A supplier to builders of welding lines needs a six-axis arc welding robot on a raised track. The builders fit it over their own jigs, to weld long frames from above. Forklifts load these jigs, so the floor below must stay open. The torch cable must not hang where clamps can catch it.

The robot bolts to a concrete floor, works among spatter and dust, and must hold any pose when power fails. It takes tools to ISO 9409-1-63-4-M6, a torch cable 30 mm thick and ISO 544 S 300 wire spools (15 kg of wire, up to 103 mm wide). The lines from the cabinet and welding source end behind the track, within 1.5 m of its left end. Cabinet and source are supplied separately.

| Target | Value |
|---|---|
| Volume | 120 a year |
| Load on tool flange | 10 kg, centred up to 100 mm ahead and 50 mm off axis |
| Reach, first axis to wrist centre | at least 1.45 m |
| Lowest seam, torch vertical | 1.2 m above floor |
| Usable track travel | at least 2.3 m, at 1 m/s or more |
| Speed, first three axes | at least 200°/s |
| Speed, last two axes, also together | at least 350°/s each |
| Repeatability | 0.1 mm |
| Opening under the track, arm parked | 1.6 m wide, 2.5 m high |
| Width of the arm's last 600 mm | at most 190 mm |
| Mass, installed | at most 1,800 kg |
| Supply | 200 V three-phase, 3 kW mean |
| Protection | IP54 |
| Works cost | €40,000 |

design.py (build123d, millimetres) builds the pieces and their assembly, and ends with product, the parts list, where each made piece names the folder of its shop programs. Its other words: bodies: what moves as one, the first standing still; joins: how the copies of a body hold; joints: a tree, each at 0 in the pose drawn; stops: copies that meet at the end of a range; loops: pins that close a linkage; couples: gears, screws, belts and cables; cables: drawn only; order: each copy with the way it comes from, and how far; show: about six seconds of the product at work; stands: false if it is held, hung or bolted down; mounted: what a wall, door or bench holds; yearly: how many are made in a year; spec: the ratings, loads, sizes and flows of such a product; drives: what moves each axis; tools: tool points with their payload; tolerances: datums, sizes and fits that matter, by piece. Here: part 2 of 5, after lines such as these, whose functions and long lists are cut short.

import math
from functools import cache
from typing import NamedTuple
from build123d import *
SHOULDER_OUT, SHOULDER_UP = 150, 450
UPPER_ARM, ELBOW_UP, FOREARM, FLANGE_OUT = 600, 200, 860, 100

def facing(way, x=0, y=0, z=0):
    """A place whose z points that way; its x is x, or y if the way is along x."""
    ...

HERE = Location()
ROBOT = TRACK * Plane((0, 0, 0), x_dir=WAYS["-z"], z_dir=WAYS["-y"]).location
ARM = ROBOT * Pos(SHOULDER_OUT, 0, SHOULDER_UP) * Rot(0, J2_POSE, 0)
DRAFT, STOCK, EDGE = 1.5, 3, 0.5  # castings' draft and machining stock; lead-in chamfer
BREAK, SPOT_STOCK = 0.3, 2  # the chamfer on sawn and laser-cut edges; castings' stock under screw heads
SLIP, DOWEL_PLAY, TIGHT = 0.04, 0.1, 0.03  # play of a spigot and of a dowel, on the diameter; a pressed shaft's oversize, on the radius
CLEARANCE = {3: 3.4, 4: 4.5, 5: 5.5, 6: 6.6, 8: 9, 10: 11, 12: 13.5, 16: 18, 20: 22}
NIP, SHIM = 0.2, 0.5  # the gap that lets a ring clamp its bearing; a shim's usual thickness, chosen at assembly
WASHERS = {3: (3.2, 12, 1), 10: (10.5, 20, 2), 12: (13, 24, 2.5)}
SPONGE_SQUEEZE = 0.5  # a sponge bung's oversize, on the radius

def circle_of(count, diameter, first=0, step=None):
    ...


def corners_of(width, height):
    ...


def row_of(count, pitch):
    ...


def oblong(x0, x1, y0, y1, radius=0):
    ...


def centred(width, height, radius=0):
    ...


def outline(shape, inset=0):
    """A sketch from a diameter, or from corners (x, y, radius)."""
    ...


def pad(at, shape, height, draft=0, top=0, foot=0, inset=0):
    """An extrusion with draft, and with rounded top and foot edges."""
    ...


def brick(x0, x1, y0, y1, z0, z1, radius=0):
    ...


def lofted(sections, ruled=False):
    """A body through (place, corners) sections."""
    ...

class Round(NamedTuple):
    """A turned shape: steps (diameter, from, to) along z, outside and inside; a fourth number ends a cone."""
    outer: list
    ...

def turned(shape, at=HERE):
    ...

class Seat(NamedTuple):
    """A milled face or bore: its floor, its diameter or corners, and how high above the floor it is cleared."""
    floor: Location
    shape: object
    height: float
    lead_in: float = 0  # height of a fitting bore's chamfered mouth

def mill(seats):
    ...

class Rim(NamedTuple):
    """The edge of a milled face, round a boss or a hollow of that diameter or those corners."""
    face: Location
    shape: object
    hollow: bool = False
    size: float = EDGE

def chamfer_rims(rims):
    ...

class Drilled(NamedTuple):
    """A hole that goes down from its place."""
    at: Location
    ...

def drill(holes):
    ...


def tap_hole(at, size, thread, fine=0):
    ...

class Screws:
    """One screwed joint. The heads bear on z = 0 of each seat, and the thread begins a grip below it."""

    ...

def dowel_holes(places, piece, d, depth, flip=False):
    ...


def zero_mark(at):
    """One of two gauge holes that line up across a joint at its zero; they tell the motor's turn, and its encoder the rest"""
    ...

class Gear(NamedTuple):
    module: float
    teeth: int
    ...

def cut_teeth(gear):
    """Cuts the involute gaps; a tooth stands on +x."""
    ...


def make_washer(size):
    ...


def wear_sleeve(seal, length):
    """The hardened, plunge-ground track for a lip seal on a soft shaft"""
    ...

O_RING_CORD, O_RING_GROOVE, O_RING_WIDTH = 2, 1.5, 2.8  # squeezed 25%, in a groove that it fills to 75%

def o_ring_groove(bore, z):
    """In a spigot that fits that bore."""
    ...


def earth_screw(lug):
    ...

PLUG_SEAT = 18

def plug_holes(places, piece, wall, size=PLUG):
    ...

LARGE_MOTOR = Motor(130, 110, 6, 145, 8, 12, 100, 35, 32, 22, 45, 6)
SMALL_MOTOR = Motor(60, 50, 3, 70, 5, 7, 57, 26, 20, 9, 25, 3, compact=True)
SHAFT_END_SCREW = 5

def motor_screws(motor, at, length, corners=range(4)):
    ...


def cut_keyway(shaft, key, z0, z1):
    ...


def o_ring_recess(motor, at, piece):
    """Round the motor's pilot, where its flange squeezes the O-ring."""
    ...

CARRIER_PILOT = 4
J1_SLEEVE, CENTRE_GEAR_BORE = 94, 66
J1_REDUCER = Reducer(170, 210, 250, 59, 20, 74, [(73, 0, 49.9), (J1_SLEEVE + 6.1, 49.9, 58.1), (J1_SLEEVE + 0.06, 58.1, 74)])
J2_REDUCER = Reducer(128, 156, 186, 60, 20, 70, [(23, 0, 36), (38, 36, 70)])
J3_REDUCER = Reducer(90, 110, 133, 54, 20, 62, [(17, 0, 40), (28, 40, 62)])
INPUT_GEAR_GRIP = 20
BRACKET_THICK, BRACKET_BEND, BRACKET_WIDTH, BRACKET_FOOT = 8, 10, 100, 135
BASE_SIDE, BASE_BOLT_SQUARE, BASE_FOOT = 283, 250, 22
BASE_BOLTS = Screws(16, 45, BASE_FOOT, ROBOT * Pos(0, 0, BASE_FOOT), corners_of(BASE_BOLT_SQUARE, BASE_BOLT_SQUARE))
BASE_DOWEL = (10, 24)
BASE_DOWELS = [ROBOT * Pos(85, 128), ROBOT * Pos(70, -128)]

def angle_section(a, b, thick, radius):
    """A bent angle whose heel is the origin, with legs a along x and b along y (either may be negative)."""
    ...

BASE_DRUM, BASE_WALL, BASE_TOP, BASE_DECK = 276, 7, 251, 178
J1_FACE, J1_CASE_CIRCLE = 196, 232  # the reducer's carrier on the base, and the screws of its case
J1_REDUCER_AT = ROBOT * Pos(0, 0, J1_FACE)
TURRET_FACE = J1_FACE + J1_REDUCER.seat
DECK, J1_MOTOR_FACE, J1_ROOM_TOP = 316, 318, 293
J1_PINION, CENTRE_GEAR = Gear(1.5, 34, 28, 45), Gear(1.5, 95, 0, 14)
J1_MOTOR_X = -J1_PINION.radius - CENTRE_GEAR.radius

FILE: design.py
J1_ROTOR_AT = ROBOT * facing("-z", J1_MOTOR_X, 0, J1_MOTOR_FACE)
J1_MOTOR_AT = J1_ROTOR_AT * Rot(0, 0, -90)
CENTRE_GEAR_SEAT = J1_REDUCER.length + 4
CENTRE_GEAR_AT = J1_REDUCER_AT * Pos(0, 0, CENTRE_GEAR_SEAT)
TUBE_SEAL, CABLE_TUBE_SPIGOT, TURRET_BORE = (55, 63, 5), 58, 57
TUBE_SLEEVE = wear_sleeve(TUBE_SEAL, 14)
CABLE_TUBE_AT = ROBOT * Pos(0, 0, BASE_DECK)
J1_BUFFER, J1_STOP_OUT, J1_LUG = (26, 25, 16, 24), 153, 17  # the turret's lug meets it 2 degrees past each end of the range
J1_BUFFER_AT = ROBOT * Pos(-J1_STOP_OUT, 0, BASE_TOP - 1)

J1_CARRIER_SCREWS = Screws(12, 35, J1_FACE - BASE_DECK, ROBOT * facing("-z", z=BASE_DECK), circle_of(8, 142, 22.5))
J1_CASE_SCREWS = Screws(10, 40, J1_REDUCER.thick, ROBOT * facing("-z", z=TURRET_FACE - J1_REDUCER.thick), circle_of(10, J1_CASE_CIRCLE, 18))
CENTRE_GEAR_SCREWS = Screws(5, 16, 8, CENTRE_GEAR_AT * Pos(0, 0, 8), circle_of(6, 82))
CABLE_TUBE_SCREWS = Screws(4, 12, 5, CABLE_TUBE_AT * facing("-z", z=-5), circle_of(4, 68, 45))
J1_MOTOR_SCREWS = motor_screws(LARGE_MOTOR, J1_MOTOR_AT, 25)
J1_PINION_LOCK = Screws(6, 8, 0, J1_ROTOR_AT * facing("-x", -LARGE_MOTOR.shaft / 2 - 8, 0, 16), kind="Set screw")
# Grease goes in above the centre gear, through the reducer into a gallery under its carrier, and out at the base's lowest side
GALLERY, GALLERY_DEPTH, GALLERY_DRAIN, J1_OUTLET_FACE, J1_OUTLET_UP = 116, 4, 53, 133, (BASE_DECK + J1_FACE) / 2
J1_INLET_AT, J1_OUTLET_AT = ROBOT * Pos(0, 62, DECK), ROBOT * facing("+x", J1_OUTLET_FACE, 0, J1_OUTLET_UP)

# The connector box looks up, behind the turret
PANEL_FACE, BOX_MIDDLE, BOX_WIDTH, BOX_HEIGHT, PANEL_THICK, GASKET, GASKET_FITTED = -175, 97, 210, 146, 3, 2, 1.6
BOX_FACE, BOX_MOUTH = PANEL_FACE + GASKET_FITTED, centred(BOX_WIDTH - 28, BOX_HEIGHT - 28, 14)
PANEL_AT = ROBOT * facing("-x", PANEL_FACE, 0, BOX_MIDDLE)
PANEL_SPOTS = [(i * (BOX_WIDTH / 2 - 7), j * (BOX_HEIGHT / 2 - 7)) for i in (-1, 0, 1) for j in (-1, 0, 1) if i or j]
PANEL_SCREWS = Screws(5, 16, PANEL_THICK + GASKET_FITTED, PANEL_AT * Pos(0, 0, PANEL_THICK), PANEL_SPOTS)
PANEL_FRONT = PANEL_AT * Pos(0, 0, PANEL_THICK)
SOCKET_FLANGE, SOCKET_IN = 4, 14


class Socket(NamedTuple):
    """A keyed round flange socket: its place on the plate, and its sizes with the plug on."""
    spot: tuple
    barrel: float
    flange: float
    screw_square: float
    out: float

    @property
    def at(self):
        return PANEL_FRONT * Pos(*self.spot)


ENCODER_SOCKET, CONTROL_SOCKET = Socket((-20, 24), 35, 41, 31.75, 60), Socket((70, 16), 22, 29, 23, 46)  # MIL-DTL-26482 shells 22 and 14
WELDING_SOCKET = Socket((30, 26), 32, 46, 35, 70)  # EN 60974-12, for 50 to 70 mm2
SOCKET_SCREWS = {size: Screws(3, 8, SOCKET_FLANGE, size.at * Pos(0, 0, SOCKET_FLANGE), corners_of(size.screw_square, size.screw_square)) for size in (ENCODER_SOCKET, WELDING_SOCKET, CONTROL_SOCKET)}
POWER_SPOT, POWER_CUT_OUT, POWER_FLANGE, POWER_HOOD, POWER_OUT = (-68, 0), (35, 82), (43, 113), (43, 93.5), 105  # rectangular connector size 16 B, EN 175301-801
POWER_SOCKET_AT = PANEL_FRONT * Pos(*POWER_SPOT)
POWER_SOCKET_SCREWS = Screws(4, 8, SOCKET_FLANGE, POWER_SOCKET_AT * Pos(0, 0, SOCKET_FLANGE), corners_of(32, 103))
FITTING_LENGTH, FITTING_THREAD, FITTING_SEAL, GAS_SPOT = 23, (12, 12, 1.5), (12.1, 18, 1), (79, 45)
GAS_FITTING_AT = PANEL_FRONT * Pos(*GAS_SPOT, FITTING_SEAL[2])
BATTERY_SPOT = (24, -30)
BATTERY_AT = PANEL_FRONT * Pos(*BATTERY_SPOT)
BATTERY_SCREWS = Screws(3, 8, 4, BATTERY_AT * Pos(0, 0, 4), row_of(2, 126))
BATTERY_LEAD_X, BATTERY_LEAD_HOLE = 52, 8
BOARD_SIZE, BOARD_SPOTS, BOARD_HOLE, BOARD_PLUG_X, STANDOFF = (72, 40, 1.6), corners_of(62, 30), 3.2, 22, 10
BOARD_AT = BATTERY_AT * facing("-z", z=-PANEL_THICK - STANDOFF)
BOARD_SCREWS = Screws(3, 6, BOARD_SIZE[2], BOARD_AT * Pos(0, 0, BOARD_SIZE[2]), BOARD_SPOTS)
STANDOFFS = [BOARD_AT * Pos(*spot, -STANDOFF) for spot in BOARD_SPOTS]
ON_PANEL_SCREWS = [BATTERY_SCREWS, POWER_SOCKET_SCREWS, *SOCKET_SCREWS.values()]
PANEL_HOLES = [*[hole for joint in ON_PANEL_SCREWS for hole in joint.tapped(PANEL_AT, PANEL_THICK)],
               *[tap_hole(PANEL_AT.inverse() * at, 3, PANEL_THICK + 1) for at in STANDOFFS]]
BASE_EARTH_AT = ROBOT * Pos(-80, -130, BASE_FOOT + 1) * Rot(0, 0, 225)  # on a spot that is kept free of paint
BASE_EARTH_SCREW = earth_screw(BASE_EARTH_AT)
BASE_EARTH_HOLE = BASE_EARTH_SCREW.tapped(ROBOT)

BASE_SEATS = [Seat(facing("-z"), centred(400, 400), STOCK + 1),
              Seat(facing("-z", z=BASE_DECK), J1_REDUCER.carrier - 2, STOCK + 1),
              Seat(ROBOT.inverse() * J1_BUFFER_AT, J1_BUFFER[0] + 2, 2),
              Seat(Pos(0, 0, J1_FACE), J1_REDUCER.carrier, CARRIER_PILOT + 1, CARRIER_PILOT),
              Seat(Pos(0, 0, J1_FACE - GALLERY_DEPTH), GALLERY, GALLERY_DEPTH + 1),
              Seat(Pos(0, 0, BASE_DECK - 1), CABLE_TUBE_SPIGOT, J1_FACE - BASE_DECK + 2),
              Seat(facing("-x", BOX_FACE, 0, BOX_MIDDLE), centred(300, 250), STOCK + 1)]
BASE_HOLES = [*BASE_BOLTS.through(ROBOT, 3), *J1_CARRIER_SCREWS.through(ROBOT), *CABLE_TUBE_SCREWS.tapped(ROBOT), *PANEL_SCREWS.tapped(ROBOT),
              *dowel_holes(BASE_DOWELS, ROBOT, BASE_DOWEL[0] + DOWEL_PLAY, 14, flip=True), tap_hole(ROBOT.inverse() * J1_BUFFER_AT, J1_BUFFER[2], J1_BUFFER[3] + 3)]
BASE_MARK = zero_mark(facing("+y", 0, BASE_DRUM / 2 - 4, BASE_TOP - 10))
J1_OUTLET_FLAT = Seat(facing("+x", J1_OUTLET_FACE, 0, J1_OUTLET_UP - PLUG_SEAT / 2), oblong(-40, 40, -1, 90), STOCK)
J1_OUTLET_HOLES = [Drilled(Pos(GALLERY_DRAIN, 0, J1_FACE - GALLERY_DEPTH), 6, J1_FACE - GALLERY_DEPTH - J1_OUTLET_UP),
                   *[hole._replace(depth=J1_OUTLET_FACE - GALLERY_DRAIN + 4) for hole in plug_holes([J1_OUTLET_AT], ROBOT, 8)]]


def base_casting():
    box = facing("+x", BOX_FACE - STOCK, 0, BOX_MIDDLE)
    with BuildPart() as base:
        add(pad(Pos(0, 0, -STOCK), centred(BASE_SIDE, BASE_SIDE, 16), BASE_FOOT + STOCK + 1, DRAFT, top=2))
        add(pad(HERE, BASE_DRUM, BASE_TOP, 1, top=2))
        add(pad(Pos(0, 0, BOX_MIDDLE + 60), oblong(BOX_FACE + 1, -BASE_DRUM / 2 + 12, -24, 24, 12), BASE_TOP - BOX_MIDDLE - 60, 1))  # the buffer's post
        add(pad(box, centred(BOX_WIDTH, BOX_HEIGHT, 10), 100))
        add(pad(Pos(0, 0, -STOCK), BASE_DRUM - 2 * BASE_WALL, BASE_DECK, 1, top=12), mode=Mode.SUBTRACT)  # cable room
        add(pad(facing("-z", z=BASE_TOP), J1_REDUCER.flange + 6, BASE_TOP - J1_FACE - CARRIER_PILOT, DRAFT, top=6), mode=Mode.SUBTRACT)  # the reducer's well
        add(pad(box, BOX_MOUTH, 110), mode=Mode.SUBTRACT)
        add(pad(HERE, TUBE_SEAL[0] - 2 * STOCK, BASE_TOP), mode=Mode.SUBTRACT)
    return base.part


def make_base():
    with BuildPart() as base:
        add(base_casting())
        mill([*BASE_SEATS, J1_OUTLET_FLAT])
        drill(BASE_HOLES + BASE_EARTH_HOLE + BASE_MARK + J1_OUTLET_HOLES)
    return base.part


def make_connector_plate():
    with BuildPart() as plate:
        with BuildSketch():
            RectangleRounded(BOX_WIDTH, BOX_HEIGHT, 10)
            with Locations(POWER_SPOT):
                RectangleRounded(*POWER_CUT_OUT, 2, mode=Mode.SUBTRACT)
            for place, d in (*[(size.spot, size.barrel + 1) for size in SOCKET_SCREWS], (GAS_SPOT, FITTING_THREAD[0] + 0.5)):
                with Locations(place):
                    Circle(d / 2, mode=Mode.SUBTRACT)
            with Locations(BATTERY_SPOT), Locations((BATTERY_LEAD_X, 0)):
                Circle(BATTERY_LEAD_HOLE / 2, mode=Mode.SUBTRACT)
        extrude(amount=PANEL_THICK)
        drill(PANEL_SCREWS.through(PANEL_AT) + PANEL_HOLES)
    return plate.part


def make_connector_gasket():
    with BuildPart() as gasket:
        with BuildSketch():
            RectangleRounded(BOX_WIDTH, BOX_HEIGHT, 10)
            add(outline(BOX_MOUTH), mode=Mode.SUBTRACT)
            with Locations(*PANEL_SPOTS):
                Circle(CLEARANCE[PANEL_SCREWS.size] / 2, mode=Mode.SUBTRACT)
        extrude(amount=GASKET)
    return gasket.part


def make_socket(size):
    with BuildPart() as socket:
        add(turned(Round([(size.barrel, -SOCKET_IN, 12), (size.barrel + 3, 12, 28), (size.barrel, 28, size.out - 12), (size.barrel, size.out - 12, size.out, size.barrel - 9)])))
        extrude(outline(centred(size.flange, size.flange, 3)), SOCKET_FLANGE)
        drill(SOCKET_SCREWS[size].through(size.at))
    return socket.part


def make_power_socket():
    """The bulkhead housing with its hood latched on."""
    with BuildPart() as socket:
        extrude(outline(centred(*POWER_FLANGE, 4)), SOCKET_FLANGE)
        extrude(outline(centred(*POWER_CUT_OUT, 3), 0.5), -SOCKET_IN)
        add(pad(HERE, centred(*POWER_HOOD, 4), POWER_OUT - 20, top=3))
        add(pad(HERE, 34, POWER_OUT, top=3))  # cable gland
        with Locations((0, -30, 24), (0, 30, 24)):
            Box(POWER_HOOD[0] + 6, 18, 26)  # locking levers
        drill(POWER_SOCKET_SCREWS.through(POWER_SOCKET_AT))
    return socket.part


def make_battery_box():
    with BuildPart() as box:
        extrude(outline(centred(134, 20, 4)), BATTERY_SCREWS.grip)
        add(pad(HERE, centred(118, 56, 5), 32, top=3))
        add(pad(facing("-z", BATTERY_LEAD_X), BATTERY_LEAD_HOLE - 1, PANEL_THICK + 2, top=1))  # the lead's bush
        drill(BATTERY_SCREWS.through(BATTERY_AT))
    return box.part


def make_standoff():
    with BuildPart() as standoff:
        with BuildSketch():
            RegularPolygon(2.75, 6, major_radius=False)
        extrude(amount=STANDOFF)
        add(pad(facing("-z"), 3, PANEL_THICK))
        drill(BOARD_SCREWS.tapped(STANDOFFS[0])[:1])
    return standoff.part


def make_battery_board():
    with BuildPart() as board:
        with BuildSketch():
            Rectangle(*BOARD_SIZE[:2])
            with Locations(*BOARD_SPOTS):
                Circle(BOARD_HOLE / 2, mode=Mode.SUBTRACT)
        extrude(amount=BOARD_SIZE[2])
    return board.part


CABLE_TUBE_BORE, CABLE_TUBE_TOP = 49, J1_ROOM_TOP + 12 - BASE_DECK
CABLE_TUBE_NECK = CABLE_TUBE_TOP - TUBE_SLEEVE[2]
CABLE_TUBE = Round([(80, -CABLE_TUBE_SCREWS.grip, 0), (CABLE_TUBE_SPIGOT - SLIP, 0, 12), (TUBE_SEAL[0] + 1, 12, CABLE_TUBE_NECK), (TUBE_SLEEVE[0], CABLE_TUBE_NECK, CABLE_TUBE_TOP)],
                   [(CABLE_TUBE_BORE, -CABLE_TUBE_SCREWS.grip, CABLE_TUBE_TOP)])
WELD_CABLE, GAS_HOSE, CONTROL_LEAD, LARGE_LEAD, POWER_LEAD, ENCODER_LEAD = 16, 8, 6, 8, 6.5, 5
HARNESS, ENCODER_BUNDLE = 22, 12  # the sleeve round the four power and four encoder leads of J3 to J6; the encoder leads before they join it
CHAIN_LANES = {"earth": (5, -48.5), "switch": (4, -43.5), "track encoder": (7, -37), "track motor": (10, -27), "power": (20, -10.5),
               "encoders": (12, 7), "welding": (WELD_CABLE, 22.5), "control": (8, 36), "gas": (GAS_HOSE, 45.5)}  # each line's diameter, and its place beside the chain's middle
J1_LANES = {"J1 motor": (-17, 9, LARGE_LEAD), "J2 motor": (10, 15, LARGE_LEAD), "J1 encoder": (-11, 16, ENCODER_LEAD), "J2 encoder": (-1, 19, ENCODER_LEAD),
            "harness": (-10, -7, HARNESS), "welding": (12, -9, WELD_CABLE), "control": (3, -20, CONTROL_LEAD), "gas": (18, 5, GAS_HOSE)}  # x, y and diameter in the tube
BUNG_THICK = 12
BUNG_UP = BASE_DECK + CABLE_TUBE_TOP + 1
CABLE_TUBE_HOLES = CABLE_TUBE_SCREWS.through(CABLE_TUBE_AT)


def make_cable_tube():
    with BuildPart() as tube:
        add(turned(CABLE_TUBE))
        drill(CABLE_TUBE_HOLES)
    return tube.part


def make_base_bung():
    """Closed-cell sponge, slit to each hole, shuts the turret's bore above the cable tube; the lines turn with it, and are free below"""
    with BuildPart() as bung:
        with BuildSketch():
            Circle(TURRET_BORE / 2 + SPONGE_SQUEEZE)
            for x, y, d in J1_LANES.values():
                with Locations((x, y)):
                    Circle(d / 2, mode=Mode.SUBTRACT)
        extrude(amount=BUNG_THICK)
    return bung.part


def make_j1_input_sleeve():
    with BuildPart() as sleeve:
        add(turned(Round([(J1_SLEEVE + 6, 50, 58), (J1_SLEEVE, 58, CENTRE_GEAR_SEAT), (CENTRE_GEAR_BORE - SLIP, CENTRE_GEAR_SEAT, CENTRE_GEAR_SEAT + 6)], [(59, 50, CENTRE_GEAR_SEAT + 6)])))
        drill(CENTRE_GEAR_SCREWS.tapped(J1_REDUCER_AT))
    return sleeve.part


CENTRE_GEAR_BLANK = Round([(CENTRE_GEAR.tip, CENTRE_GEAR.z0, CENTRE_GEAR.z1)], [(CENTRE_GEAR_BORE, CENTRE_GEAR.z0, CENTRE_GEAR.z1)])
CENTRE_GEAR_HOLES = CENTRE_GEAR_SCREWS.through(CENTRE_GEAR_AT, CENTRE_GEAR.z1 - CENTRE_GEAR_SCREWS.grip)


def make_j1_centre_gear():
    with BuildPart() as gear:
        add(turned(CENTRE_GEAR_BLANK))
        cut_teeth(CENTRE_GEAR)
        drill(CENTRE_GEAR_HOLES)
    return gear.part


J1_PINION_BLANK = Round([(38, LARGE_MOTOR.shoulder, J1_PINION.z0), (J1_PINION.tip, J1_PINION.z0, J1_PINION.z1)], [(LARGE_MOTOR.shaft, LARGE_MOTOR.shoulder, J1_PINION.z1)])
J1_PINION_HOLES = J1_PINION_LOCK.tapped(J1_ROTOR_AT, 9)


def make_j1_pinion():
    with BuildPart() as pinion:
        add(turned(J1_PINION_BLANK))
        cut_teeth(J1_PINION)
        cut_keyway(LARGE_MOTOR.shaft, LARGE_MOTOR.key, 0, J1_PINION.z1)
        drill(J1_PINION_HOLES)
    return pinion.part


# ================================================================ TURRET AND J2
J2_FACE, J2_MOTOR_FACE = -114, -26  # y of the reducer's carrier and of the motor's flange
J2_WALL = J2_FACE + J2_REDUCER.seat
J2_REDUCER_AT = ROBOT * facing("+y", SHOULDER_OUT, J2_FACE, SHOULDER_UP)
J2_MOTOR_AT = ROBOT * facing("-y", SHOULDER_OUT, J2_MOTOR_FACE, SHOULDER_UP) * Rot(0, 0, 45)  # it stands on a corner, in the turret's cradle
J2_CASE_SCREWS = Screws(8, 35, J2_REDUCER.thick, ROBOT * facing("-y", SHOULDER_OUT, J2_WALL - J2_REDUCER.thick, SHOULDER_UP), circle_of(12, 172))
J2_MOTOR_SCREWS = motor_screws(LARGE_MOTOR, J2_MOTOR_AT, 25)
J2_GEAR_SCREW = Screws(SHAFT_END_SCREW, 30, INPUT_GEAR_GRIP, J2_MOTOR_AT * Pos(0, 0, LARGE_MOTOR.reach + INPUT_GEAR_GRIP))
ARM_BUFFER, POST_FACE, LEDGE_FACE, BUFFER_Y, POST_SIDE = (25, 22, 8, 10), 146, 407, -93, -106
J2_BUFFERS = [ROBOT * facing("+x", POST_FACE, BUFFER_Y, DECK + 18), ROBOT * Pos(38, BUFFER_Y, LEDGE_FACE)]  # the upper arm's lug meets them just past +160 and -90 degrees

J1_CASE = 268

DECK_THICK, COVER_WALL, COVER_END, EAR_THICK, SHOULDER_BACK, SHOULDER_TOP = 14, 5, 150, 7, 25, 547
DECK_OUTLINE = [(-192, -98, 30), (-60, -124, 90), (178, -104, 10), (178, COVER_END, 14), (-140, COVER_END, 20), (-192, 92, 20)]
SHOULDER_SIDE = [(SHOULDER_BACK, DECK - 12, 8), (171, DECK - 12, 8), (246, 415, 30), (246, 500, 22), (208, SHOULDER_TOP, 22), (94, SHOULDER_TOP, 22), (SHOULDER_BACK, 510, 22)]  # (x, z)
J1_HOOD_BACK, J1_HOOD_HALF, J1_HOOD_TOP = -175, 79, 503
# A boxed cradle under the J2 hood ties the shoulder wall to the deck, half way round the reducer's seat
CRADLE_BACK, CRADLE_WALL, CRADLE_TOP, CRADLE_END, BLEND = 41, 16, 498, 118, 5
CRADLE_IN = CRADLE_BACK + CRADLE_WALL
CRADLE_SECTION = [(CRADLE_BACK, DECK - 2), (155, DECK - 2), (219, 406, 3), (214, 411, 3), (SHOULDER_OUT, 347, 20), (CRADLE_IN, 440, 20), (CRADLE_IN, CRADLE_TOP, 7), (CRADLE_BACK, CRADLE_TOP, 7)]  # (x, z)
CRADLE_ROOM = [(CRADLE_IN, DECK + 6, BLEND), (152, DECK + 6, BLEND), (CRADLE_IN, 417, BLEND)]  # (x, z)
CRADLE_SIDE = [(J2_WALL, DECK - 2), (CRADLE_END, DECK - 2), (CRADLE_END, DECK + 12), (-13, CRADLE_TOP + 8), (J2_WALL, CRADLE_TOP + 8)]  # (y, z)
CRADLE_PLAN = [(0, J2_WALL), (225, J2_WALL), (225, -20), (206, -20, 30), (120, 130), (0, 130)]  # its horn runs out into the wall
J2_MOTOR_PAD, J2_MOTOR_LOBE, MASTERING_PAD, MASTERING_X = 126, 20, 4, 172
J1_EARS, J2_EARS = [(-183, 0, 0), (-110, -87, 90), (-150, 87, -90)], [(17, 96, 0), (17, 126, 0)]  # (x, y, toward the hood)
J1_COVER_SCREWS, J2_COVER_SCREWS = (Screws(5, 16, EAR_THICK, ROBOT * Pos(0, 0, DECK + EAR_THICK), [ear[:2] for ear in ears]) for ears in (J1_EARS, J2_EARS))
J2_COVER_BOSS = (158, 134)
J2_COVER_FRONT_SCREW = Screws(5, 20, DECK_THICK, ROBOT * facing("-z", *J2_COVER_BOSS, DECK - DECK_THICK))
J2_INLET_AT = J2_MOTOR_AT * facing("-z", 73)  # for grease
COVER_PLUG_AT = ROBOT * Pos(SHOULDER_OUT, J2_MOTOR_FACE, SHOULDER_TOP) * Rot(-DRAFT, 0, 0) * Pos(0, 104)
EAVES, RIDGE_X = SHOULDER_SIDE[-1][1], SHOULDER_SIDE[-2][0]
J2_HOOD_SLOPE = ROBOT * Pos(SHOULDER_BACK, J2_MOTOR_FACE, EAVES) * Rot(0, -math.degrees(math.atan2(SHOULDER_TOP - EAVES, RIDGE_X - SHOULDER_BACK)), 0) * Rot(-DRAFT, 0, 0)
J1_HOOD_SCREW, J2_HOOD_SCREW = (Screws(4, 6, 0, at) for at in (ROBOT * Pos(-49, -39, J1_HOOD_TOP), J2_HOOD_SLOPE * Pos(20, 9)))  # they blank the fixing points for cable clips

DRUM_X, DRUM_Y, DRUM_Z = -82, 194, 385
DRUM_BRACKET_AT = ROBOT * Pos(DRUM_X, DRUM_Y, DECK)
DRUM_BRACKET_LEGS = (104, 110)
DRUM_BRACKET_SCREWS = Screws(8, 20, BRACKET_THICK, ROBOT * Pos(DRUM_X, 122, DECK + BRACKET_THICK), corners_of(70, 28))

on_shoulder = lambda way, y: facing(way, SHOULDER_OUT, y, SHOULDER_UP)
TURRET_SEATS = [Seat(facing("-z", z=TURRET_FACE), centred(360, 360), STOCK + 1),
                Seat(facing("-z", z=J1_ROOM_TOP), J1_REDUCER.body, J1_ROOM_TOP - TURRET_FACE + 1, J1_ROOM_TOP - TURRET_FACE),
                Seat(facing("-z", z=J1_ROOM_TOP + TUBE_SEAL[2] + 1), TUBE_SEAL[1], TUBE_SEAL[2] + 2, TUBE_SEAL[2] + 1),
                Seat(facing("-z", z=DECK + 1), TURRET_BORE, DECK - J1_ROOM_TOP),
                Seat(Pos(J1_MOTOR_X, 0, J1_MOTOR_FACE), oblong(-90, 68, -90, 90), STOCK + 1),
                Seat(Pos(J1_MOTOR_X, 0, J1_MOTOR_FACE - LARGE_MOTOR.shoulder), LARGE_MOTOR.pilot, LARGE_MOTOR.shoulder + 1, LARGE_MOTOR.shoulder - O_RING_GROOVE),
                Seat(Pos(J1_MOTOR_X, 0, J1_MOTOR_FACE - LARGE_MOTOR.reach - 2), J1_PINION.tip + 6, LARGE_MOTOR.reach),
                Seat(on_shoulder("-y", J2_WALL), J2_REDUCER.flange + 8, STOCK + 1),
                Seat(on_shoulder("-y", J2_WALL + 14), J2_REDUCER.body, 15, 14),
                Seat(on_shoulder("-y", J2_MOTOR_FACE + STOCK + 1), LARGE_MOTOR.pilot, 20),
                Seat(on_shoulder("+y", J2_MOTOR_FACE), J2_MOTOR_PAD + 6, STOCK + 1),
                *[o_ring_recess(LARGE_MOTOR, at, ROBOT) for at in (J1_MOTOR_AT, J2_MOTOR_AT)]]
J2_MOTOR_HOLES = [hole._replace(bore=J2_MOTOR_LOBE + 6, sunk=STOCK + 1) for hole in J2_MOTOR_SCREWS.tapped(ROBOT, 14) + plug_holes([J2_INLET_AT], ROBOT, 14)]
TURRET_HOLES = [*J1_CASE_SCREWS.tapped(ROBOT), *J1_MOTOR_SCREWS.tapped(ROBOT), *J2_CASE_SCREWS.tapped(ROBOT), *J2_MOTOR_HOLES,
                *J1_COVER_SCREWS.tapped(ROBOT, DECK_THICK), *J2_COVER_SCREWS.tapped(ROBOT, DECK_THICK), *DRUM_BRACKET_SCREWS.tapped(ROBOT, DECK_THICK),
                *J2_COVER_FRONT_SCREW.through(ROBOT), *plug_holes([J1_INLET_AT], ROBOT, DECK - J1_ROOM_TOP),
                *[tap_hole(Pos(*spot, DECK), 10, 16) for spot in circle_of(2, J1_CASE_CIRCLE, -79, 14)]]  # the last two are for the transport bracket
BUFFER_HOLES = [tap_hole(ROBOT.inverse() * at, ARM_BUFFER[2], ARM_BUFFER[3] + 2) for at in J2_BUFFERS]
FIXTURE_HOLES = [tap_hole(Pos(MASTERING_X + x, -39, SHOULDER_TOP + MASTERING_PAD), 4, 6) for x, _ in row_of(3, 12)]  # for the mastering fixture
TURRET_MARKS = zero_mark(facing("+y", 0, J1_CASE / 2 - 1, TURRET_FACE + 10)) + zero_mark(facing("+x", SHOULDER_SIDE[2][0], J2_WALL + 10, SHOULDER_UP))


def turret_cradle():
    end, length = facing("-y", y=COVER_END), COVER_END - J2_MOTOR_FACE
    with BuildPart() as cradle:
        add(pad(end, CRADLE_SECTION, length + 3))
        add(pad(facing("+x"), CRADLE_SIDE, 230), mode=Mode.INTERSECT)
        add(pad(HERE, CRADLE_PLAN, SHOULDER_TOP), mode=Mode.INTERSECT)
        add(pad(end, CRADLE_ROOM, length, top=BLEND - 1), mode=Mode.SUBTRACT)
    return cradle.part


@cache
def turret_casting():
    under = facing("-z", z=DECK - 6)
    with BuildPart() as turret:
        add(pad(facing("-z", z=DECK), upside_down(DECK_OUTLINE), DECK_THICK, DRAFT, top=6))
        add(pad(facing("-z", z=DECK), J1_CASE, DECK - TURRET_FACE + STOCK, DRAFT))  # gear case round the J1 reducer
        add(pad(under, oblong(-166, -60, -70, 70, 18), 18, 5, top=6))  # and under the J1 motor
        add(pad(Pos(J1_MOTOR_X, 0, DECK - 1), centred(LARGE_MOTOR.side + 2, LARGE_MOTOR.side + 2, 12), J1_MOTOR_FACE - DECK + STOCK + 1, DRAFT))
        add(pad(facing("-y", y=J2_MOTOR_FACE - 1), SHOULDER_SIDE, J2_MOTOR_FACE - J2_WALL - 2, top=2))  # shoulder wall
        add(turret_cradle())
        fillet(turret.edges(Select.NEW), BLEND)
        add(pad(facing("-y", y=J2_WALL + 4), oblong(112, POST_FACE, DECK - 6, DECK + 32, 3), J2_WALL + 4 - POST_SIDE, top=2))  # the front buffer's post
        fillet(turret.edges(Select.NEW), BLEND - 1)
        add(pad(on_shoulder("-y", J2_WALL + 2), J2_REDUCER.flange + 2, STOCK + 2))
        add(pad(on_shoulder("+y", J2_MOTOR_FACE - 2), J2_MOTOR_PAD, STOCK + 2))
        add([pad(hole.at * Pos(0, 0, -2), J2_MOTOR_LOBE + 2, STOCK + 2) for hole in J2_MOTOR_HOLES])
        add(pad(Pos(MASTERING_X, -39, SHOULDER_TOP - 1), centred(44, 18, 5), MASTERING_PAD + 1, top=2))
        add(pad(facing("+x", SHOULDER_BACK + 1), [(POST_SIDE, LEDGE_FACE), (POST_SIDE, LEDGE_FACE - 18, 6), (J2_WALL + 4, LEDGE_FACE - 56), (J2_WALL + 4, LEDGE_FACE)], 24))  # the rear buffer's ledge
        add(pad(under, oblong(J1_CASE / 2 - 10, J1_STOP_OUT + 18, -J1_LUG / 2, J1_LUG / 2, 4), DECK - 6 - TURRET_FACE + STOCK, 1))  # J1 stop lug
        add(pad(Pos(0, 0, TURRET_FACE - STOCK), J1_REDUCER.body - 2 * STOCK, J1_ROOM_TOP - TURRET_FACE, DRAFT, top=4), mode=Mode.SUBTRACT)
        add(pad(Pos(0, 0, TURRET_FACE), TUBE_SEAL[0] - 4, 80), mode=Mode.SUBTRACT)
        add(pad(facing("-z", J1_MOTOR_X, 0, J1_MOTOR_FACE + STOCK), J1_PINION.tip, LARGE_MOTOR.reach + 2, DRAFT, top=4), mode=Mode.SUBTRACT)
        add(turned(Round([(J2_REDUCER.body - 2 * STOCK, -STOCK, 11), (LARGE_MOTOR.pilot - 2 * STOCK, 11, 40)], edge=0), on_shoulder("+y", J2_WALL)), mode=Mode.SUBTRACT)
    return turret.part


def make_turret():
    with BuildPart() as turret:
        add(turret_casting())
        mill(TURRET_SEATS)
        drill(TURRET_HOLES + BUFFER_HOLES + FIXTURE_HOLES + TURRET_MARKS)
    return turret.part


def upside_down(corners):
    return [(x, -y, *radius) for x, y, *radius in corners]


COVER_SEATS = [Seat(facing("-z", z=DECK), centred(600, 500), STOCK + 1)]
J1_COVER_HOLES, J2_COVER_HOLES = J1_COVER_SCREWS.through(ROBOT), J2_COVER_SCREWS.through(ROBOT) + J2_COVER_FRONT_SCREW.tapped(ROBOT)
J1_HOOD_HOLES = J1_HOOD_SCREW.tapped(ROBOT, COVER_WALL + 1)
J2_HOOD_HOLES = J2_HOOD_SCREW.tapped(ROBOT, COVER_WALL + 1) + plug_holes([COVER_PLUG_AT], ROBOT, COVER_WALL + 2)


def add_ears(ears):
    for x, y, toward in ears:
        add(pad(Pos(x, y, DECK - STOCK) * Rot(0, 0, toward), oblong(-8, 18, -10, 10, 6), EAR_THICK + STOCK, DRAFT))


def j1_hood(wall):
    """The hood over the J1 motor, or with a wall the room in it. It is open toward the shoulder."""
    with BuildPart() as hood:
        add(pad(Pos(0, 0, DECK - STOCK), oblong(J1_HOOD_BACK, 70, -J1_HOOD_HALF, J1_HOOD_HALF), J1_HOOD_TOP - DECK + STOCK - wall, 1, inset=wall))
        chamfer(hood.edges().group_by(Axis.Z)[-1].sort_by(Axis.X)[:3], 24 - wall / 2)
        fillet(hood.edges().filter_by_position(Axis.Z, DECK, J1_HOOD_TOP + 1).filter_by_position(Axis.X, J1_HOOD_BACK, 0), 14 - wall)
        split(bisect_by=Plane.YZ.offset(SHOULDER_BACK - 1), keep=Keep.BOTTOM)
    return hood.part


def j1_cover_casting():
    with BuildPart() as cover:
        add(j1_hood(0))
        add_ears(J1_EARS)
        add(j1_hood(COVER_WALL), mode=Mode.SUBTRACT)
        add(pad(facing("-y", y=-60), oblong(-36, 40, DECK - 50, 405, 12), 30), mode=Mode.SUBTRACT)  # the harness leaves here
    return cover.part


def make_j1_motor_cover():
    with BuildPart() as cover:
        add(j1_cover_casting())
        mill(COVER_SEATS)
        drill(J1_COVER_HOLES + J1_HOOD_HOLES)
    return cover.part


def j2_hood(wall):
    side = upside_down([(SHOULDER_BACK, DECK - 40, 20), (150, DECK - 40, 20), *SHOULDER_SIDE[2:]])
    return pad(facing("+y", y=J2_MOTOR_FACE), side, COVER_END - wall - J2_MOTOR_FACE, DRAFT, top=13 - wall, inset=wall)


def j2_cover_casting():
    with BuildPart() as cover:
        add(j2_hood(0))
        add_ears(J2_EARS)
        add(j2_hood(COVER_WALL), mode=Mode.SUBTRACT)
        add(pad(Pos(*J2_COVER_BOSS, DECK - STOCK), oblong(-7, 30, -7, 20, 5), 16) & j2_hood(1))
        add(pad(facing("+x", SHOULDER_BACK - 1), oblong(-60, 68, DECK - 50, 486, 12), 12), mode=Mode.SUBTRACT)  # the motor's leads come in here
        split(bisect_by=Plane.XY.offset(DECK - STOCK))
    return cover.part


def make_j2_motor_cover():
    with BuildPart() as cover:
        add(j2_cover_casting())
        mill(COVER_SEATS)
        drill(J2_COVER_HOLES + J2_HOOD_HOLES)
    return cover.part


# ---------------------------------------------------------------- wire drum
DRUM, DRUM_HALF, DRUM_RIM, DRUM_DRAFT = 354, 70, 4, 3
DRUM_WALL, DRUM_CROWN, DRUM_SPOT_FACE = 2.8, 2.5, 180  # what forming leaves of the sheet, and what the spot face leaves of that
DRUM_AT = ROBOT * facing("+y", DRUM_X, DRUM_Y + DRUM_HALF, DRUM_Z)  # the seam between the two shells
DRUM_HORN = [(-60, -70, 20), (-156, -70, 20), (-250, 84, 20), (-60, 84, 20)]
DRUM_LIP, DRUM_LIP_PLAY = 10, 0.8  # the lid's lip laps over the back's rim
DRUM_OUTLET = Pos(-192, DRUM_HORN[-1][1]) * Rot(-DRUM_DRAFT, 0, 0) * facing("+y", z=-22)
CONDUIT, FITTING_WASHER = 10, (12.5, 30, 1.5)  # the washer spreads the fitting's pull over the shell
FITTING_AT = DRUM_AT * DRUM_OUTLET * Pos(0, 0, FITTING_SEAL[2])
FITTING_WASHER_AT = DRUM_AT * DRUM_OUTLET * facing("-z", z=-DRUM_WALL)
SPOOL, SPOOL_WIDTH, SPOOL_BORE, SPOOL_HUB, SPOOL_AXLE = 300, 100, 50.5, 50, 30  # an ISO 544 S 300 spool: bore 50.5 to 53, width to 103
SPOOL_PIN, SPOOL_PIN_OUT, SPOOL_HUB_BACK, SPOOL_NUT = 10, 44.5, -SPOOL_WIDTH / 2 - 6, 10
SPOOL_THREAD = (SPOOL_WIDTH / 2 - 4, SPOOL_WIDTH / 2 + 13)
# The axle's flange passes through the shell and seats on the steel bracket; the shell has screws of its own, in steel bushes
SPOOL_FLANGE, DRUM_BUSH, DRUM_BUSH_FLANGE = 80, 8, (15, 1)
SPOOL_AXLE_SCREW = Screws(12, 30, BRACKET_THICK, DRUM_AT * facing("-z", z=-DRUM_HALF - BRACKET_THICK))
SPOOL_FLANGE_SCREWS = Screws(8, 20, BRACKET_THICK, DRUM_AT * facing("-z", z=-DRUM_HALF - BRACKET_THICK), row_of(2, 60))
DRUM_BUSH_LENGTH = DRUM_CROWN + DRUM_BUSH_FLANGE[1]
DRUM_BACK_SCREWS = Screws(5, 10, DRUM_BUSH_LENGTH, DRUM_AT * Pos(0, 0, DRUM_BUSH_LENGTH - DRUM_HALF), corners_of(80, 64))
DRUM_BRACKET_HOLES = DRUM_BACK_SCREWS.tapped(DRUM_BRACKET_AT, BRACKET_THICK)
DRUM_WASHER = (8.4, 40, 2)
DRUM_LID_SCREW = Screws(8, 20, DRUM_CROWN + DRUM_WASHER[2], DRUM_AT * Pos(0, 0, DRUM_HALF + DRUM_WASHER[2]))
DRUM_BACK_OPENING = Seat(facing("-z", z=DRUM_CROWN + 0.5 - DRUM_HALF), SPOOL_FLANGE + 1, DRUM_CROWN + 1)
DRUM_BACK_HOLES = [hole._replace(d=DRUM_BUSH + 0.5) for hole in DRUM_BACK_SCREWS.through(DRUM_AT, under=DRUM_BUSH_FLANGE[1])]
DRUM_LID_HOLES = DRUM_LID_SCREW.through(DRUM_AT, under=DRUM_WASHER[2])
DRUM_OUTLET_HOLE = [Drilled(DRUM_OUTLET * Pos(0, 0, 1), FITTING_THREAD[0] + 0.5, DRUM_WALL + 2)]
SPOOL_AXLE_HOLES = SPOOL_AXLE_SCREW.tapped(DRUM_AT) + SPOOL_FLANGE_SCREWS.tapped(DRUM_AT) + DRUM_LID_SCREW.tapped(DRUM_AT)


def drum_dome(wall):
    with BuildPart() as dome:
        add(pad(HERE, DRUM, DRUM_HALF - DRUM_CROWN + DRUM_WALL - wall, DRUM_DRAFT, top=14 - wall, inset=wall))
        add(pad(HERE, DRUM_HORN, DRUM_HALF - 18 - wall, DRUM_DRAFT, top=10 - wall, inset=wall))
        fillet(dome.edges(Select.NEW).filter_by_position(Axis.Z, 1, DRUM_HALF), 4 + wall)
    return dome.part


def drum_rim():
    with BuildSketch() as rim:
        add([outline(DRUM, -DRUM_RIM), outline(DRUM_HORN, -DRUM_RIM)])
        fillet(rim.vertices().filter_by(lambda v: v.X < 0 and abs(math.hypot(v.X, v.Y) - DRUM / 2 - DRUM_RIM) < 0.001), 8)
    return rim.sketch


def drum_lip(wall, depth=DRUM_LIP):
    """The lid's lip, or with a wall the room in it."""
    with BuildPart() as lip:
        with BuildSketch(Plane.XY.offset(-depth)):
            add(drum_rim())
            offset(amount=DRUM_LIP_PLAY + DRUM_WALL - wall + depth * math.tan(math.radians(DRUM_DRAFT)))
        extrude(amount=depth + DRUM_WALL - wall, taper=DRUM_DRAFT)
        if not wall:
            fillet(lip.edges().group_by(Axis.Z)[-1], 2.5)
    return lip.part


@cache
def drum_shell(lipped=False):
    with BuildPart() as shell:
        add(drum_dome(0))
        add(drum_lip(0)) if lipped else extrude(drum_rim(), DRUM_WALL)
        fillet(shell.faces().filter_by(Plane.XY).sort_by(Axis.Z)[1].inner_wires()[0].edges(), 1.5)
        add([drum_dome(DRUM_WALL), drum_lip(DRUM_WALL)], mode=Mode.SUBTRACT)
    return shell.part


def drum_spot_face(way):
    return Seat(facing(way) * Pos(0, 0, DRUM_HALF), DRUM_SPOT_FACE, 1)


def make_drum_lid():
    with BuildPart() as lid:
        add(drum_shell(lipped=True))
        mill([drum_spot_face("+z")])
        drill(DRUM_LID_HOLES)
    return lid.part


def make_drum_back():
    with BuildPart() as back:
        add(drum_shell().mirror(Plane.XY))
        mill([drum_spot_face("-z"), DRUM_BACK_OPENING])
        drill(DRUM_BACK_HOLES + DRUM_OUTLET_HOLE)
    return back.part


def make_bulkhead_fitting():
    d, length, _ = FITTING_THREAD
    with BuildPart() as fitting:
        add(turned(Round([(d, -length, 0), (18, 0, FITTING_LENGTH)], [(7, -length, 0, 3), (3, 0, FITTING_LENGTH)])))
    return fitting.part


def make_drum_bracket():
    with BuildPart() as bracket:
        add(pad(facing("+x", -BRACKET_WIDTH / 2), angle_section(-DRUM_BRACKET_LEGS[0], DRUM_BRACKET_LEGS[1], BRACKET_THICK, BRACKET_BEND), BRACKET_WIDTH))
        drill([hole for joint in (DRUM_BRACKET_SCREWS, SPOOL_AXLE_SCREW, SPOOL_FLANGE_SCREWS) for hole in joint.through(DRUM_BRACKET_AT)] + DRUM_BRACKET_HOLES)
    return bracket.part


def make_drum_bush():
    flange, thick = DRUM_BUSH_FLANGE
    with BuildPart() as bush:
        add(turned(Round([(DRUM_BUSH, -DRUM_BUSH_LENGTH, -thick), (flange, -thick, 0)], [(CLEARANCE[DRUM_BACK_SCREWS.size], -DRUM_BUSH_LENGTH, 0)], 0)))
    return bush.part


def make_spool_axle():
    end = DRUM_HALF - DRUM_CROWN
    with BuildPart() as axle:
        add(turned(Round([(SPOOL_FLANGE, -DRUM_HALF, SPOOL_HUB_BACK), (SPOOL_AXLE, SPOOL_HUB_BACK, SPOOL_THREAD[1]), (44, SPOOL_THREAD[1], end)])))
        drill(SPOOL_AXLE_HOLES)
    return axle.part


def make_spool_hub():
    with BuildPart() as hub:
        add(turned(Round([(110, SPOOL_HUB_BACK, -SPOOL_WIDTH / 2), (SPOOL_HUB, -SPOOL_WIDTH / 2, SPOOL_THREAD[1])], [(SPOOL_AXLE + 0.1, SPOOL_HUB_BACK, SPOOL_THREAD[1])])))
        add(pad(Pos(SPOOL_PIN_OUT, 0, -SPOOL_WIDTH / 2), SPOOL_PIN - 1, 12, top=1))
    return hub.part


def make_spool_nut():
    with BuildPart() as nut:
        add(turned(Round([(84, 0, SPOOL_NUT)], [(SPOOL_HUB, 0, SPOOL_NUT)])))
    return nut.part


def make_wire_spool():
    half = SPOOL_WIDTH / 2
    with BuildPart() as spool:
        add(turned(Round([(SPOOL, -half, 5 - half), (SPOOL - 24, 5 - half, half - 5), (SPOOL, half - 5, half)], [(SPOOL_BORE, -half, half)])))
        drill([Drilled(facing("-z", SPOOL_PIN_OUT, 0, -half), SPOOL_PIN, 20)])
    return spool.part


# ================================================================ UPPER ARM
J3_FACE, J3_MOTOR_FACE = -78, 0
LOWER_HUB, LOWER_HUB_BACK, UPPER_HUB, UPPER_HUB_BACK = 158, -150, 122, -122
ARM_TAPER, ARM_WALL, ARM_LID_FACE, CHANNEL_FLOOR, CHANNEL_WIDTH = 1.5, 7, -180, -157, 50
# z along the arm, rear and front x, outer and inner y
ARM_ROWS = [(0, -72, 72, -144, -114), (66, -57, 76, -168, -113), (133, -39, 77, -182, -112), (200, -28, 75, -183, -111), (266, -29, 71, -183, -110),
            (333, -34, 65, -183, -109), (400, -40, 59, -183, -108), (466, -46, 54, -181, -103), (533, -52, 53, -153, -86), (600, -54, 54, -116, -79)]
CHANNEL_SECTION = [(x - math.copysign(y < 0, x), y, r) for x, y, r in oblong(-CHANNEL_WIDTH / 2, CHANNEL_WIDTH / 2, ARM_LID_FACE - CHANNEL_FLOOR, 20, 5)]
CORE_HOLES = [(20, 288), (9, 427)]
ARM_RIBS, RIB_WIDTH, PANEL_ENDS = (0, 0, 3, 5, 5, 5, 5, 6, 0, 0), 13, (150, 490)  # at each row, edge ribs stand so high round the panel on the inner side
ARM_PAD = facing("+x", ARM_ROWS[1][2] + MASTERING_PAD, -135, ARM_ROWS[1][0])
ARM_LID_ON_ARM = facing("-y", 15, ARM_LID_FACE, 300) * Rot(0, 0, 3.5)
ARM_LID_AT = ARM * ARM_LID_ON_ARM
ARM_LID, LID_THICK, CLAMP_STRAP, CLAMP_EYE = (76, 320), 2, 4, 20
CLAMPS = [ARM_LID_AT * Pos(0, y, LID_THICK) for y in (-115, 115)]
ARM_LID_SCREWS = Screws(5, 16, LID_THICK + CLAMP_STRAP, [at * Pos(0, 0, CLAMP_STRAP) for at in CLAMPS], row_of(2, 62))
# Drawn to 50 and 35 kN on their washers, the screws grip 2900 and 1400 N m; a dowel clocks each carrier.
J2_HUB_WEB, J3_HUB_WEB, HUB_SUNK, CARRIER_DOWEL = 22, 28, 40, (8, 20)
J2_CARRIER_SCREWS = Screws(12, 40, J2_HUB_WEB + WASHERS[12][2], ARM * facing("-y", y=J2_FACE - J2_HUB_WEB - WASHERS[12][2]), circle_of(8, 96, 22.5), washer=True)
J3_CARRIER_SCREWS = Screws(10, 45, J3_HUB_WEB + WASHERS[10][2], ARM * facing("-y", 0, J3_FACE - J3_HUB_WEB - WASHERS[10][2], UPPER_ARM), circle_of(8, 68, 22.5), washer=True)
CARRIER_DOWELS = [ARM * facing("+y", 30, J2_FACE), ARM * facing("+y", 20, J3_FACE, UPPER_ARM)]
ARM_SEATS = [Seat(facing("+y", y=J2_FACE + CARRIER_PILOT), LOWER_HUB + 24, STOCK + 1),
             Seat(facing("+y", y=J2_FACE), J2_REDUCER.carrier, CARRIER_PILOT + 1, CARRIER_PILOT),
             Seat(facing("+y", 0, J3_FACE + CARRIER_PILOT, UPPER_ARM), UPPER_HUB + 24, STOCK + 1),
             Seat(facing("+y", 0, J3_FACE, UPPER_ARM), J3_REDUCER.carrier, CARRIER_PILOT + 1, CARRIER_PILOT),
             Seat(facing("-y", 15, ARM_LID_FACE, 300), centred(240, 520), 6)]
ARM_RIMS = [Rim(ARM_SEATS[0].floor, LOWER_HUB), Rim(ARM_SEATS[2].floor, UPPER_HUB), Rim(ARM_LID_ON_ARM, centred(CHANNEL_WIDTH - 1, 440, 5), hollow=True)]
J2_OUTLET_AT, J3_OUTLET_AT = ARM * facing("-y", y=J2_FACE - J2_HUB_WEB), ARM * facing("-y", 0, J3_FACE - J3_HUB_WEB, UPPER_ARM)  # grease that has passed each reducer leaves here
ARM_HOLES = [*J2_CARRIER_SCREWS.through(ARM, HUB_SUNK), *J3_CARRIER_SCREWS.through(ARM, HUB_SUNK), *ARM_LID_SCREWS.tapped(ARM),
             *[plug_holes([at], ARM, 8)[0]._replace(depth=web + 0.5, bore=PLUG_SEAT, sunk=HUB_SUNK) for at, web in ((J2_OUTLET_AT, J2_HUB_WEB), (J3_OUTLET_AT, J3_HUB_WEB))],
             *dowel_holes(CARRIER_DOWELS, ARM, CARRIER_DOWEL[0] + DOWEL_PLAY / 2, CARRIER_DOWEL[1] / 2 + 2),
             *zero_mark(facing("+x", LOWER_HUB / 2, J2_FACE - 4)), *zero_mark(facing("+x", UPPER_HUB / 2, J3_FACE - 4, UPPER_ARM)),
             tap_hole(ARM_PAD, 6, 10)]  # the last is for the mastering fixture
HUB_FLATS = {LOWER_HUB_BACK: (-LOWER_HUB / 2, 5), UPPER_HUB_BACK: (UPPER_ARM - 20, UPPER_ARM + UPPER_HUB / 2)}  # between these heights, bores open on a hub's flat back
HUB_MOUTHS = [Rim(facing("-y", hole.at.position.X, back, hole.at.position.Z), hole.bore, hollow=True)
              for back, (low, high) in HUB_FLATS.items() for hole in ARM_HOLES if hole.sunk and low < hole.at.position.Z < high]
TIE_HOLES = [Drilled(ARM_LID_ON_ARM * Pos(0, y, ARM_LID_FACE - CHANNEL_FLOOR + 1), CLEARANCE[6], 58) for y in (-140, -60, 60, 160)]  # for the harness's tie mounts


def upper_arm_hollow(wall):
    return lofted([(Pos(0, 0, z), oblong(x0 + wall, x1 - wall, CHANNEL_FLOOR + wall, y1 - wall, 6)) for z, x0, x1, _, y1 in ARM_ROWS[2:-2]])


def upper_arm_panel():
    with BuildPart() as panel:
        add(lofted([(Pos(0, 0, z), oblong(x0 + RIB_WIDTH, x1 - RIB_WIDTH, y1, y1 + 25, 3)) for z, x0, x1, _, y1 in ARM_ROWS]))
        add(brick(-100, 100, -200, 0, *PANEL_ENDS), mode=Mode.INTERSECT)
    return panel.part


@cache
def upper_arm_casting():
    with BuildPart() as arm:
        add(lofted([(Pos(0, 0, z), [(x0 + ARM_TAPER, y0, 10), (x1 - ARM_TAPER, y0, 10), (x1, y1 + rib, 10), (x0, y1 + rib, 10)]) for (z, x0, x1, y0, y1), rib in zip(ARM_ROWS, ARM_RIBS)]))
        add(upper_arm_panel(), mode=Mode.SUBTRACT)
        add(pad(facing("-y", y=J2_FACE + CARRIER_PILOT + STOCK), LOWER_HUB, J2_FACE + CARRIER_PILOT + STOCK - LOWER_HUB_BACK, DRAFT, top=7))
        add(pad(facing("-y", 0, J3_FACE + CARRIER_PILOT + STOCK, UPPER_ARM), UPPER_HUB, J3_FACE + CARRIER_PILOT + STOCK - UPPER_HUB_BACK, DRAFT, top=7))
        add(pad(facing("+y", 0, -116, 117), centred(30, 25, 7), 36, 3, top=4))  # stop lug
        add(pad(ARM_PAD * Pos(0, 0, -10), centred(22, 22, 4), 10, top=2))
        add(upper_arm_hollow(ARM_WALL), mode=Mode.SUBTRACT)
        add(pad(ARM_LID_ON_ARM * facing("-y", y=260), CHANNEL_SECTION, 520), mode=Mode.SUBTRACT)  # harness channel
        with BuildSketch(Plane.XZ.offset(95)):
            with Locations(*CORE_HOLES):
                SlotOverall(36, 26, rotation=90)
        extrude(amount=35, mode=Mode.SUBTRACT)
    return arm.part


def make_upper_arm():
    with BuildPart() as arm:
        add(upper_arm_casting())
        mill(ARM_SEATS)
        chamfer_rims(ARM_RIMS)
        drill(ARM_HOLES + TIE_HOLES)
        chamfer_rims(HUB_MOUTHS)
    return arm.part


def make_upper_arm_lid():
    with BuildPart() as lid:
        with BuildSketch():
            RectangleRounded(*ARM_LID, 6)
            with Locations((0, -150), (0, -138), (0, 146)):
                SlotOverall(36, 4, mode=Mode.SUBTRACT)  # for cable ties
        extrude(amount=LID_THICK)
        chamfer(lid.faces().filter_by(Plane.XY).edges(), BREAK)
        drill(ARM_LID_SCREWS.through(ARM_LID_AT))
    return lid.part


CLAMP_WAYS = {WELD_CABLE: (0, CLAMP_EYE), GAS_HOSE: (15, CLAMP_EYE), CONTROL_LEAD: (12, 8)}  # each line's place across the lid and above it


def make_cable_clamp():
    with BuildPart() as clamp:
        extrude(outline(centred(ARM_LID[0], 26, 4)), CLAMP_STRAP)
        with BuildSketch(Plane.XZ):
            add(outline([(-15, 0), (24, 0), (24, CLAMP_EYE + 13, 8), (-15, CLAMP_EYE + 13, 8)]))
            for d, place in CLAMP_WAYS.items():
                with Locations(place):
                    Circle(d / 2 + 0.5, mode=Mode.SUBTRACT)
        extrude(amount=11, both=True)
        drill(ARM_LID_SCREWS.through(CLAMPS[0], only=0))
    return clamp.part


# ================================================================ PINION CARTRIDGE, alike on J4, J5 and J6
# z runs along the pinion, from the back of its head; the motor lies toward +x.
# A ring nut clamps the outer rings and the sleeve between them on a shim, which sets the pinion's mounting distance.
# A lock nut on the pinion preloads the two bearings back to back, and the wheel is keyed on the tail.
MOTOR_PINION, SPUR_WHEEL = Gear(1, 20, 13, 24), Gear(1, 30, -68, -58)
SPUR_CENTRES = MOTOR_PINION.radius + SPUR_WHEEL.radius
PINION_BEARING, PINION_SHIM, PINION_SEAL, SLEEVE_LENGTH = (10, 30, 9), (22, 30, SHIM), (10, 19, 7), 20
PINION_SHAFT, SLEEVE_D = PINION_BEARING[:2]
PINION_HEAD, PINION_COLLAR, PINION_REACH, COLLAR_Z, CARTRIDGE_DEPTH = 13, 14.5, 28, -4, 82
MESH_GAP = 0.5
MOTOR_ON_CARTRIDGE = Pos(SPUR_CENTRES, 0, -CARTRIDGE_DEPTH)
MOTOR_ON_LID = MOTOR_ON_CARTRIDGE * Pos(0, 0, -SHIM)
WHEEL_PHASE = Rot(0, 0, 180 / SPUR_WHEEL.teeth)
BORE_FLOOR, SLEEVE_FRONT = COLLAR_Z + SHIM, COLLAR_Z - PINION_BEARING[2]
SLEEVE_BACK = SLEEVE_FRONT - SLEEVE_LENGTH
NUTS_Z, TAIL_Z = SLEEVE_BACK - PINION_BEARING[2], SPUR_WHEEL.z1 + 1
PINION_SEAL_Z, SLEEVE_RING_Z, RING_RELIEF = SLEEVE_FRONT - 10, SLEEVE_FRONT - 6, 24  # seal and O-ring keep the oil from the greased spur pair
SLEEVE = Round([(SLEEVE_D - SLIP, SLEEVE_BACK, SLEEVE_FRONT)],
               [(RING_RELIEF, SLEEVE_BACK, SLEEVE_BACK + 2), (16, SLEEVE_BACK + 2, PINION_SEAL_Z), (PINION_SEAL[1], PINION_SEAL_Z, SLEEVE_FRONT - 2), (RING_RELIEF, SLEEVE_FRONT - 2, SLEEVE_FRONT)],
               0.3, [o_ring_groove(SLEEVE_D, SLEEVE_RING_Z)])
LOCK_NUT, LOCK_NUT_PITCH = (PINION_SHAFT, 18, 5), 0.75
RING_THREAD, RING_PITCH, RING_THREAD_Z = 33, 1.5, (TAIL_Z + 1, NUTS_Z - 7)
RING_NUT = Round([(RING_THREAD, *RING_THREAD_Z), (SLEEVE_D - 0.5, RING_THREAD_Z[1], NUTS_Z)], [(21, RING_THREAD_Z[0], NUTS_Z - 2), (RING_RELIEF, NUTS_Z - 2, NUTS_Z)])
RING_NUT_HOLES = [Drilled(facing("-z", *spot, RING_THREAD_Z[0]), 2.5, 4) for spot in circle_of(4, 26)]  # for a pin socket
TAIL_D, TAIL_KEY, TAIL_KEY_LENGTH, TAIL_END = 8, 2, 8, SPUR_WHEEL.z0 + 0.5
TAIL_KEY_Z = (TAIL_Z + TAIL_END) / 2
PINION_HUB, PINION_LOCK_Z = 17, 8.5
MOTOR_PINION_BLANK = Round([(PINION_HUB, SMALL_MOTOR.shoulder, MOTOR_PINION.z0), (MOTOR_PINION.tip, MOTOR_PINION.z0, MOTOR_PINION.z1)], [(SMALL_MOTOR.shaft, SMALL_MOTOR.shoulder, MOTOR_PINION.z1)], 0.3)
MOTOR_PINION_HOLES = [tap_hole(facing("-x", -PINION_HUB / 2, 0, PINION_LOCK_Z), 4, 6)]
SPUR_WHEEL_BLANK = Round([(SPUR_WHEEL.tip, SPUR_WHEEL.z0, SPUR_WHEEL.z1), (TAIL_D + 4, SPUR_WHEEL.z1, TAIL_Z)], [(TAIL_D, SPUR_WHEEL.z0, TAIL_Z)], 0.3)


def wheel_screw(cartridge):
    head = SPUR_WHEEL.z0 - WASHERS[3][2]
    return Screws(3, 8, TAIL_END - head, cartridge * WHEEL_PHASE * facing("-z", z=head), washer=True)


def tail_hole(z=0):
    return [tap_hole(facing("-z", z=z + TAIL_END), 3, 8)]


def pinion_lock(motor_at):
    return Screws(4, 4, 0, motor_at * facing("-x", -SMALL_MOTOR.shaft / 2 - 4, 0, PINION_LOCK_Z), kind="Set screw")


def wheel_room(at):
    return Seat(at * facing("-z", z=TAIL_Z), SPUR_WHEEL.tip + 2, CARTRIDGE_DEPTH + TAIL_Z + 1)


def spur_room(at):
    """The motor's pilot and the room for the spur pair, milled in from the motor's face."""
    floor = lambda depth: at * facing("-z", SPUR_CENTRES, 0, depth - CARTRIDGE_DEPTH)
    return [Seat(floor(SMALL_MOTOR.shoulder), SMALL_MOTOR.pilot, SMALL_MOTOR.shoulder + 1, SMALL_MOTOR.shoulder),
            Seat(floor(SMALL_MOTOR.reach + 2), MOTOR_PINION.tip + 4, SMALL_MOTOR.reach), wheel_room(at)]


RING_HOLE_FLOOR = NUTS_Z - 1.5

def sleeve_bore(at):
    return [Seat(at * facing("-z", z=RING_HOLE_FLOOR), RING_THREAD - RING_PITCH, RING_HOLE_FLOOR - TAIL_Z + 1),
            Seat(at * facing("-z", z=BORE_FLOOR), SLEEVE_D, BORE_FLOOR - TAIL_Z + 1, BORE_FLOOR - RING_HOLE_FLOOR)]


def cartridge_holes(at):
    """The way for the pinion's head, and the ring nut's thread."""
    thread = RING_THREAD_Z[1] - TAIL_Z + 2.5
    return [Drilled(at * facing("-z", z=BORE_FLOOR), PINION_HEAD + 3, 22 - BORE_FLOOR),
            Drilled(at * facing("-z", z=TAIL_Z), RING_THREAD - RING_PITCH, thread + 1, RING_THREAD, thread, fine=RING_PITCH)]


def make_pinion_sleeve():
    with BuildPart() as sleeve:
        add(turned(SLEEVE))
    return sleeve.part


def make_ring_nut():
    with BuildPart() as nut:
        add(turned(RING_NUT))
        drill(RING_NUT_HOLES)
    return nut.part


def make_lock_nut():
    with BuildPart() as nut:
        add(make_washer(LOCK_NUT))
        with PolarLocations(LOCK_NUT[1] / 2, 4):
            Box(4, 3, 2 * LOCK_NUT[2], mode=Mode.SUBTRACT)
    return nut.part


def make_spur_lid():
    """Under each wrist motor, it shuts the wheel's side of the spur room."""
    with BuildPart() as lid:
        with BuildSketch():
            add(outline(SMALL_MOTOR.section(4.5)))
            with Locations((-SPUR_CENTRES, 0)):
                Circle(SPUR_WHEEL.tip / 2 + 2.5)
            Circle(SMALL_MOTOR.pilot / 2 + 0.2, mode=Mode.SUBTRACT)
            with Locations(*SMALL_MOTOR.spots):
                Circle(CLEARANCE[SMALL_MOTOR.screw] / 2, mode=Mode.SUBTRACT)
        extrude(amount=SHIM)
    return lid.part
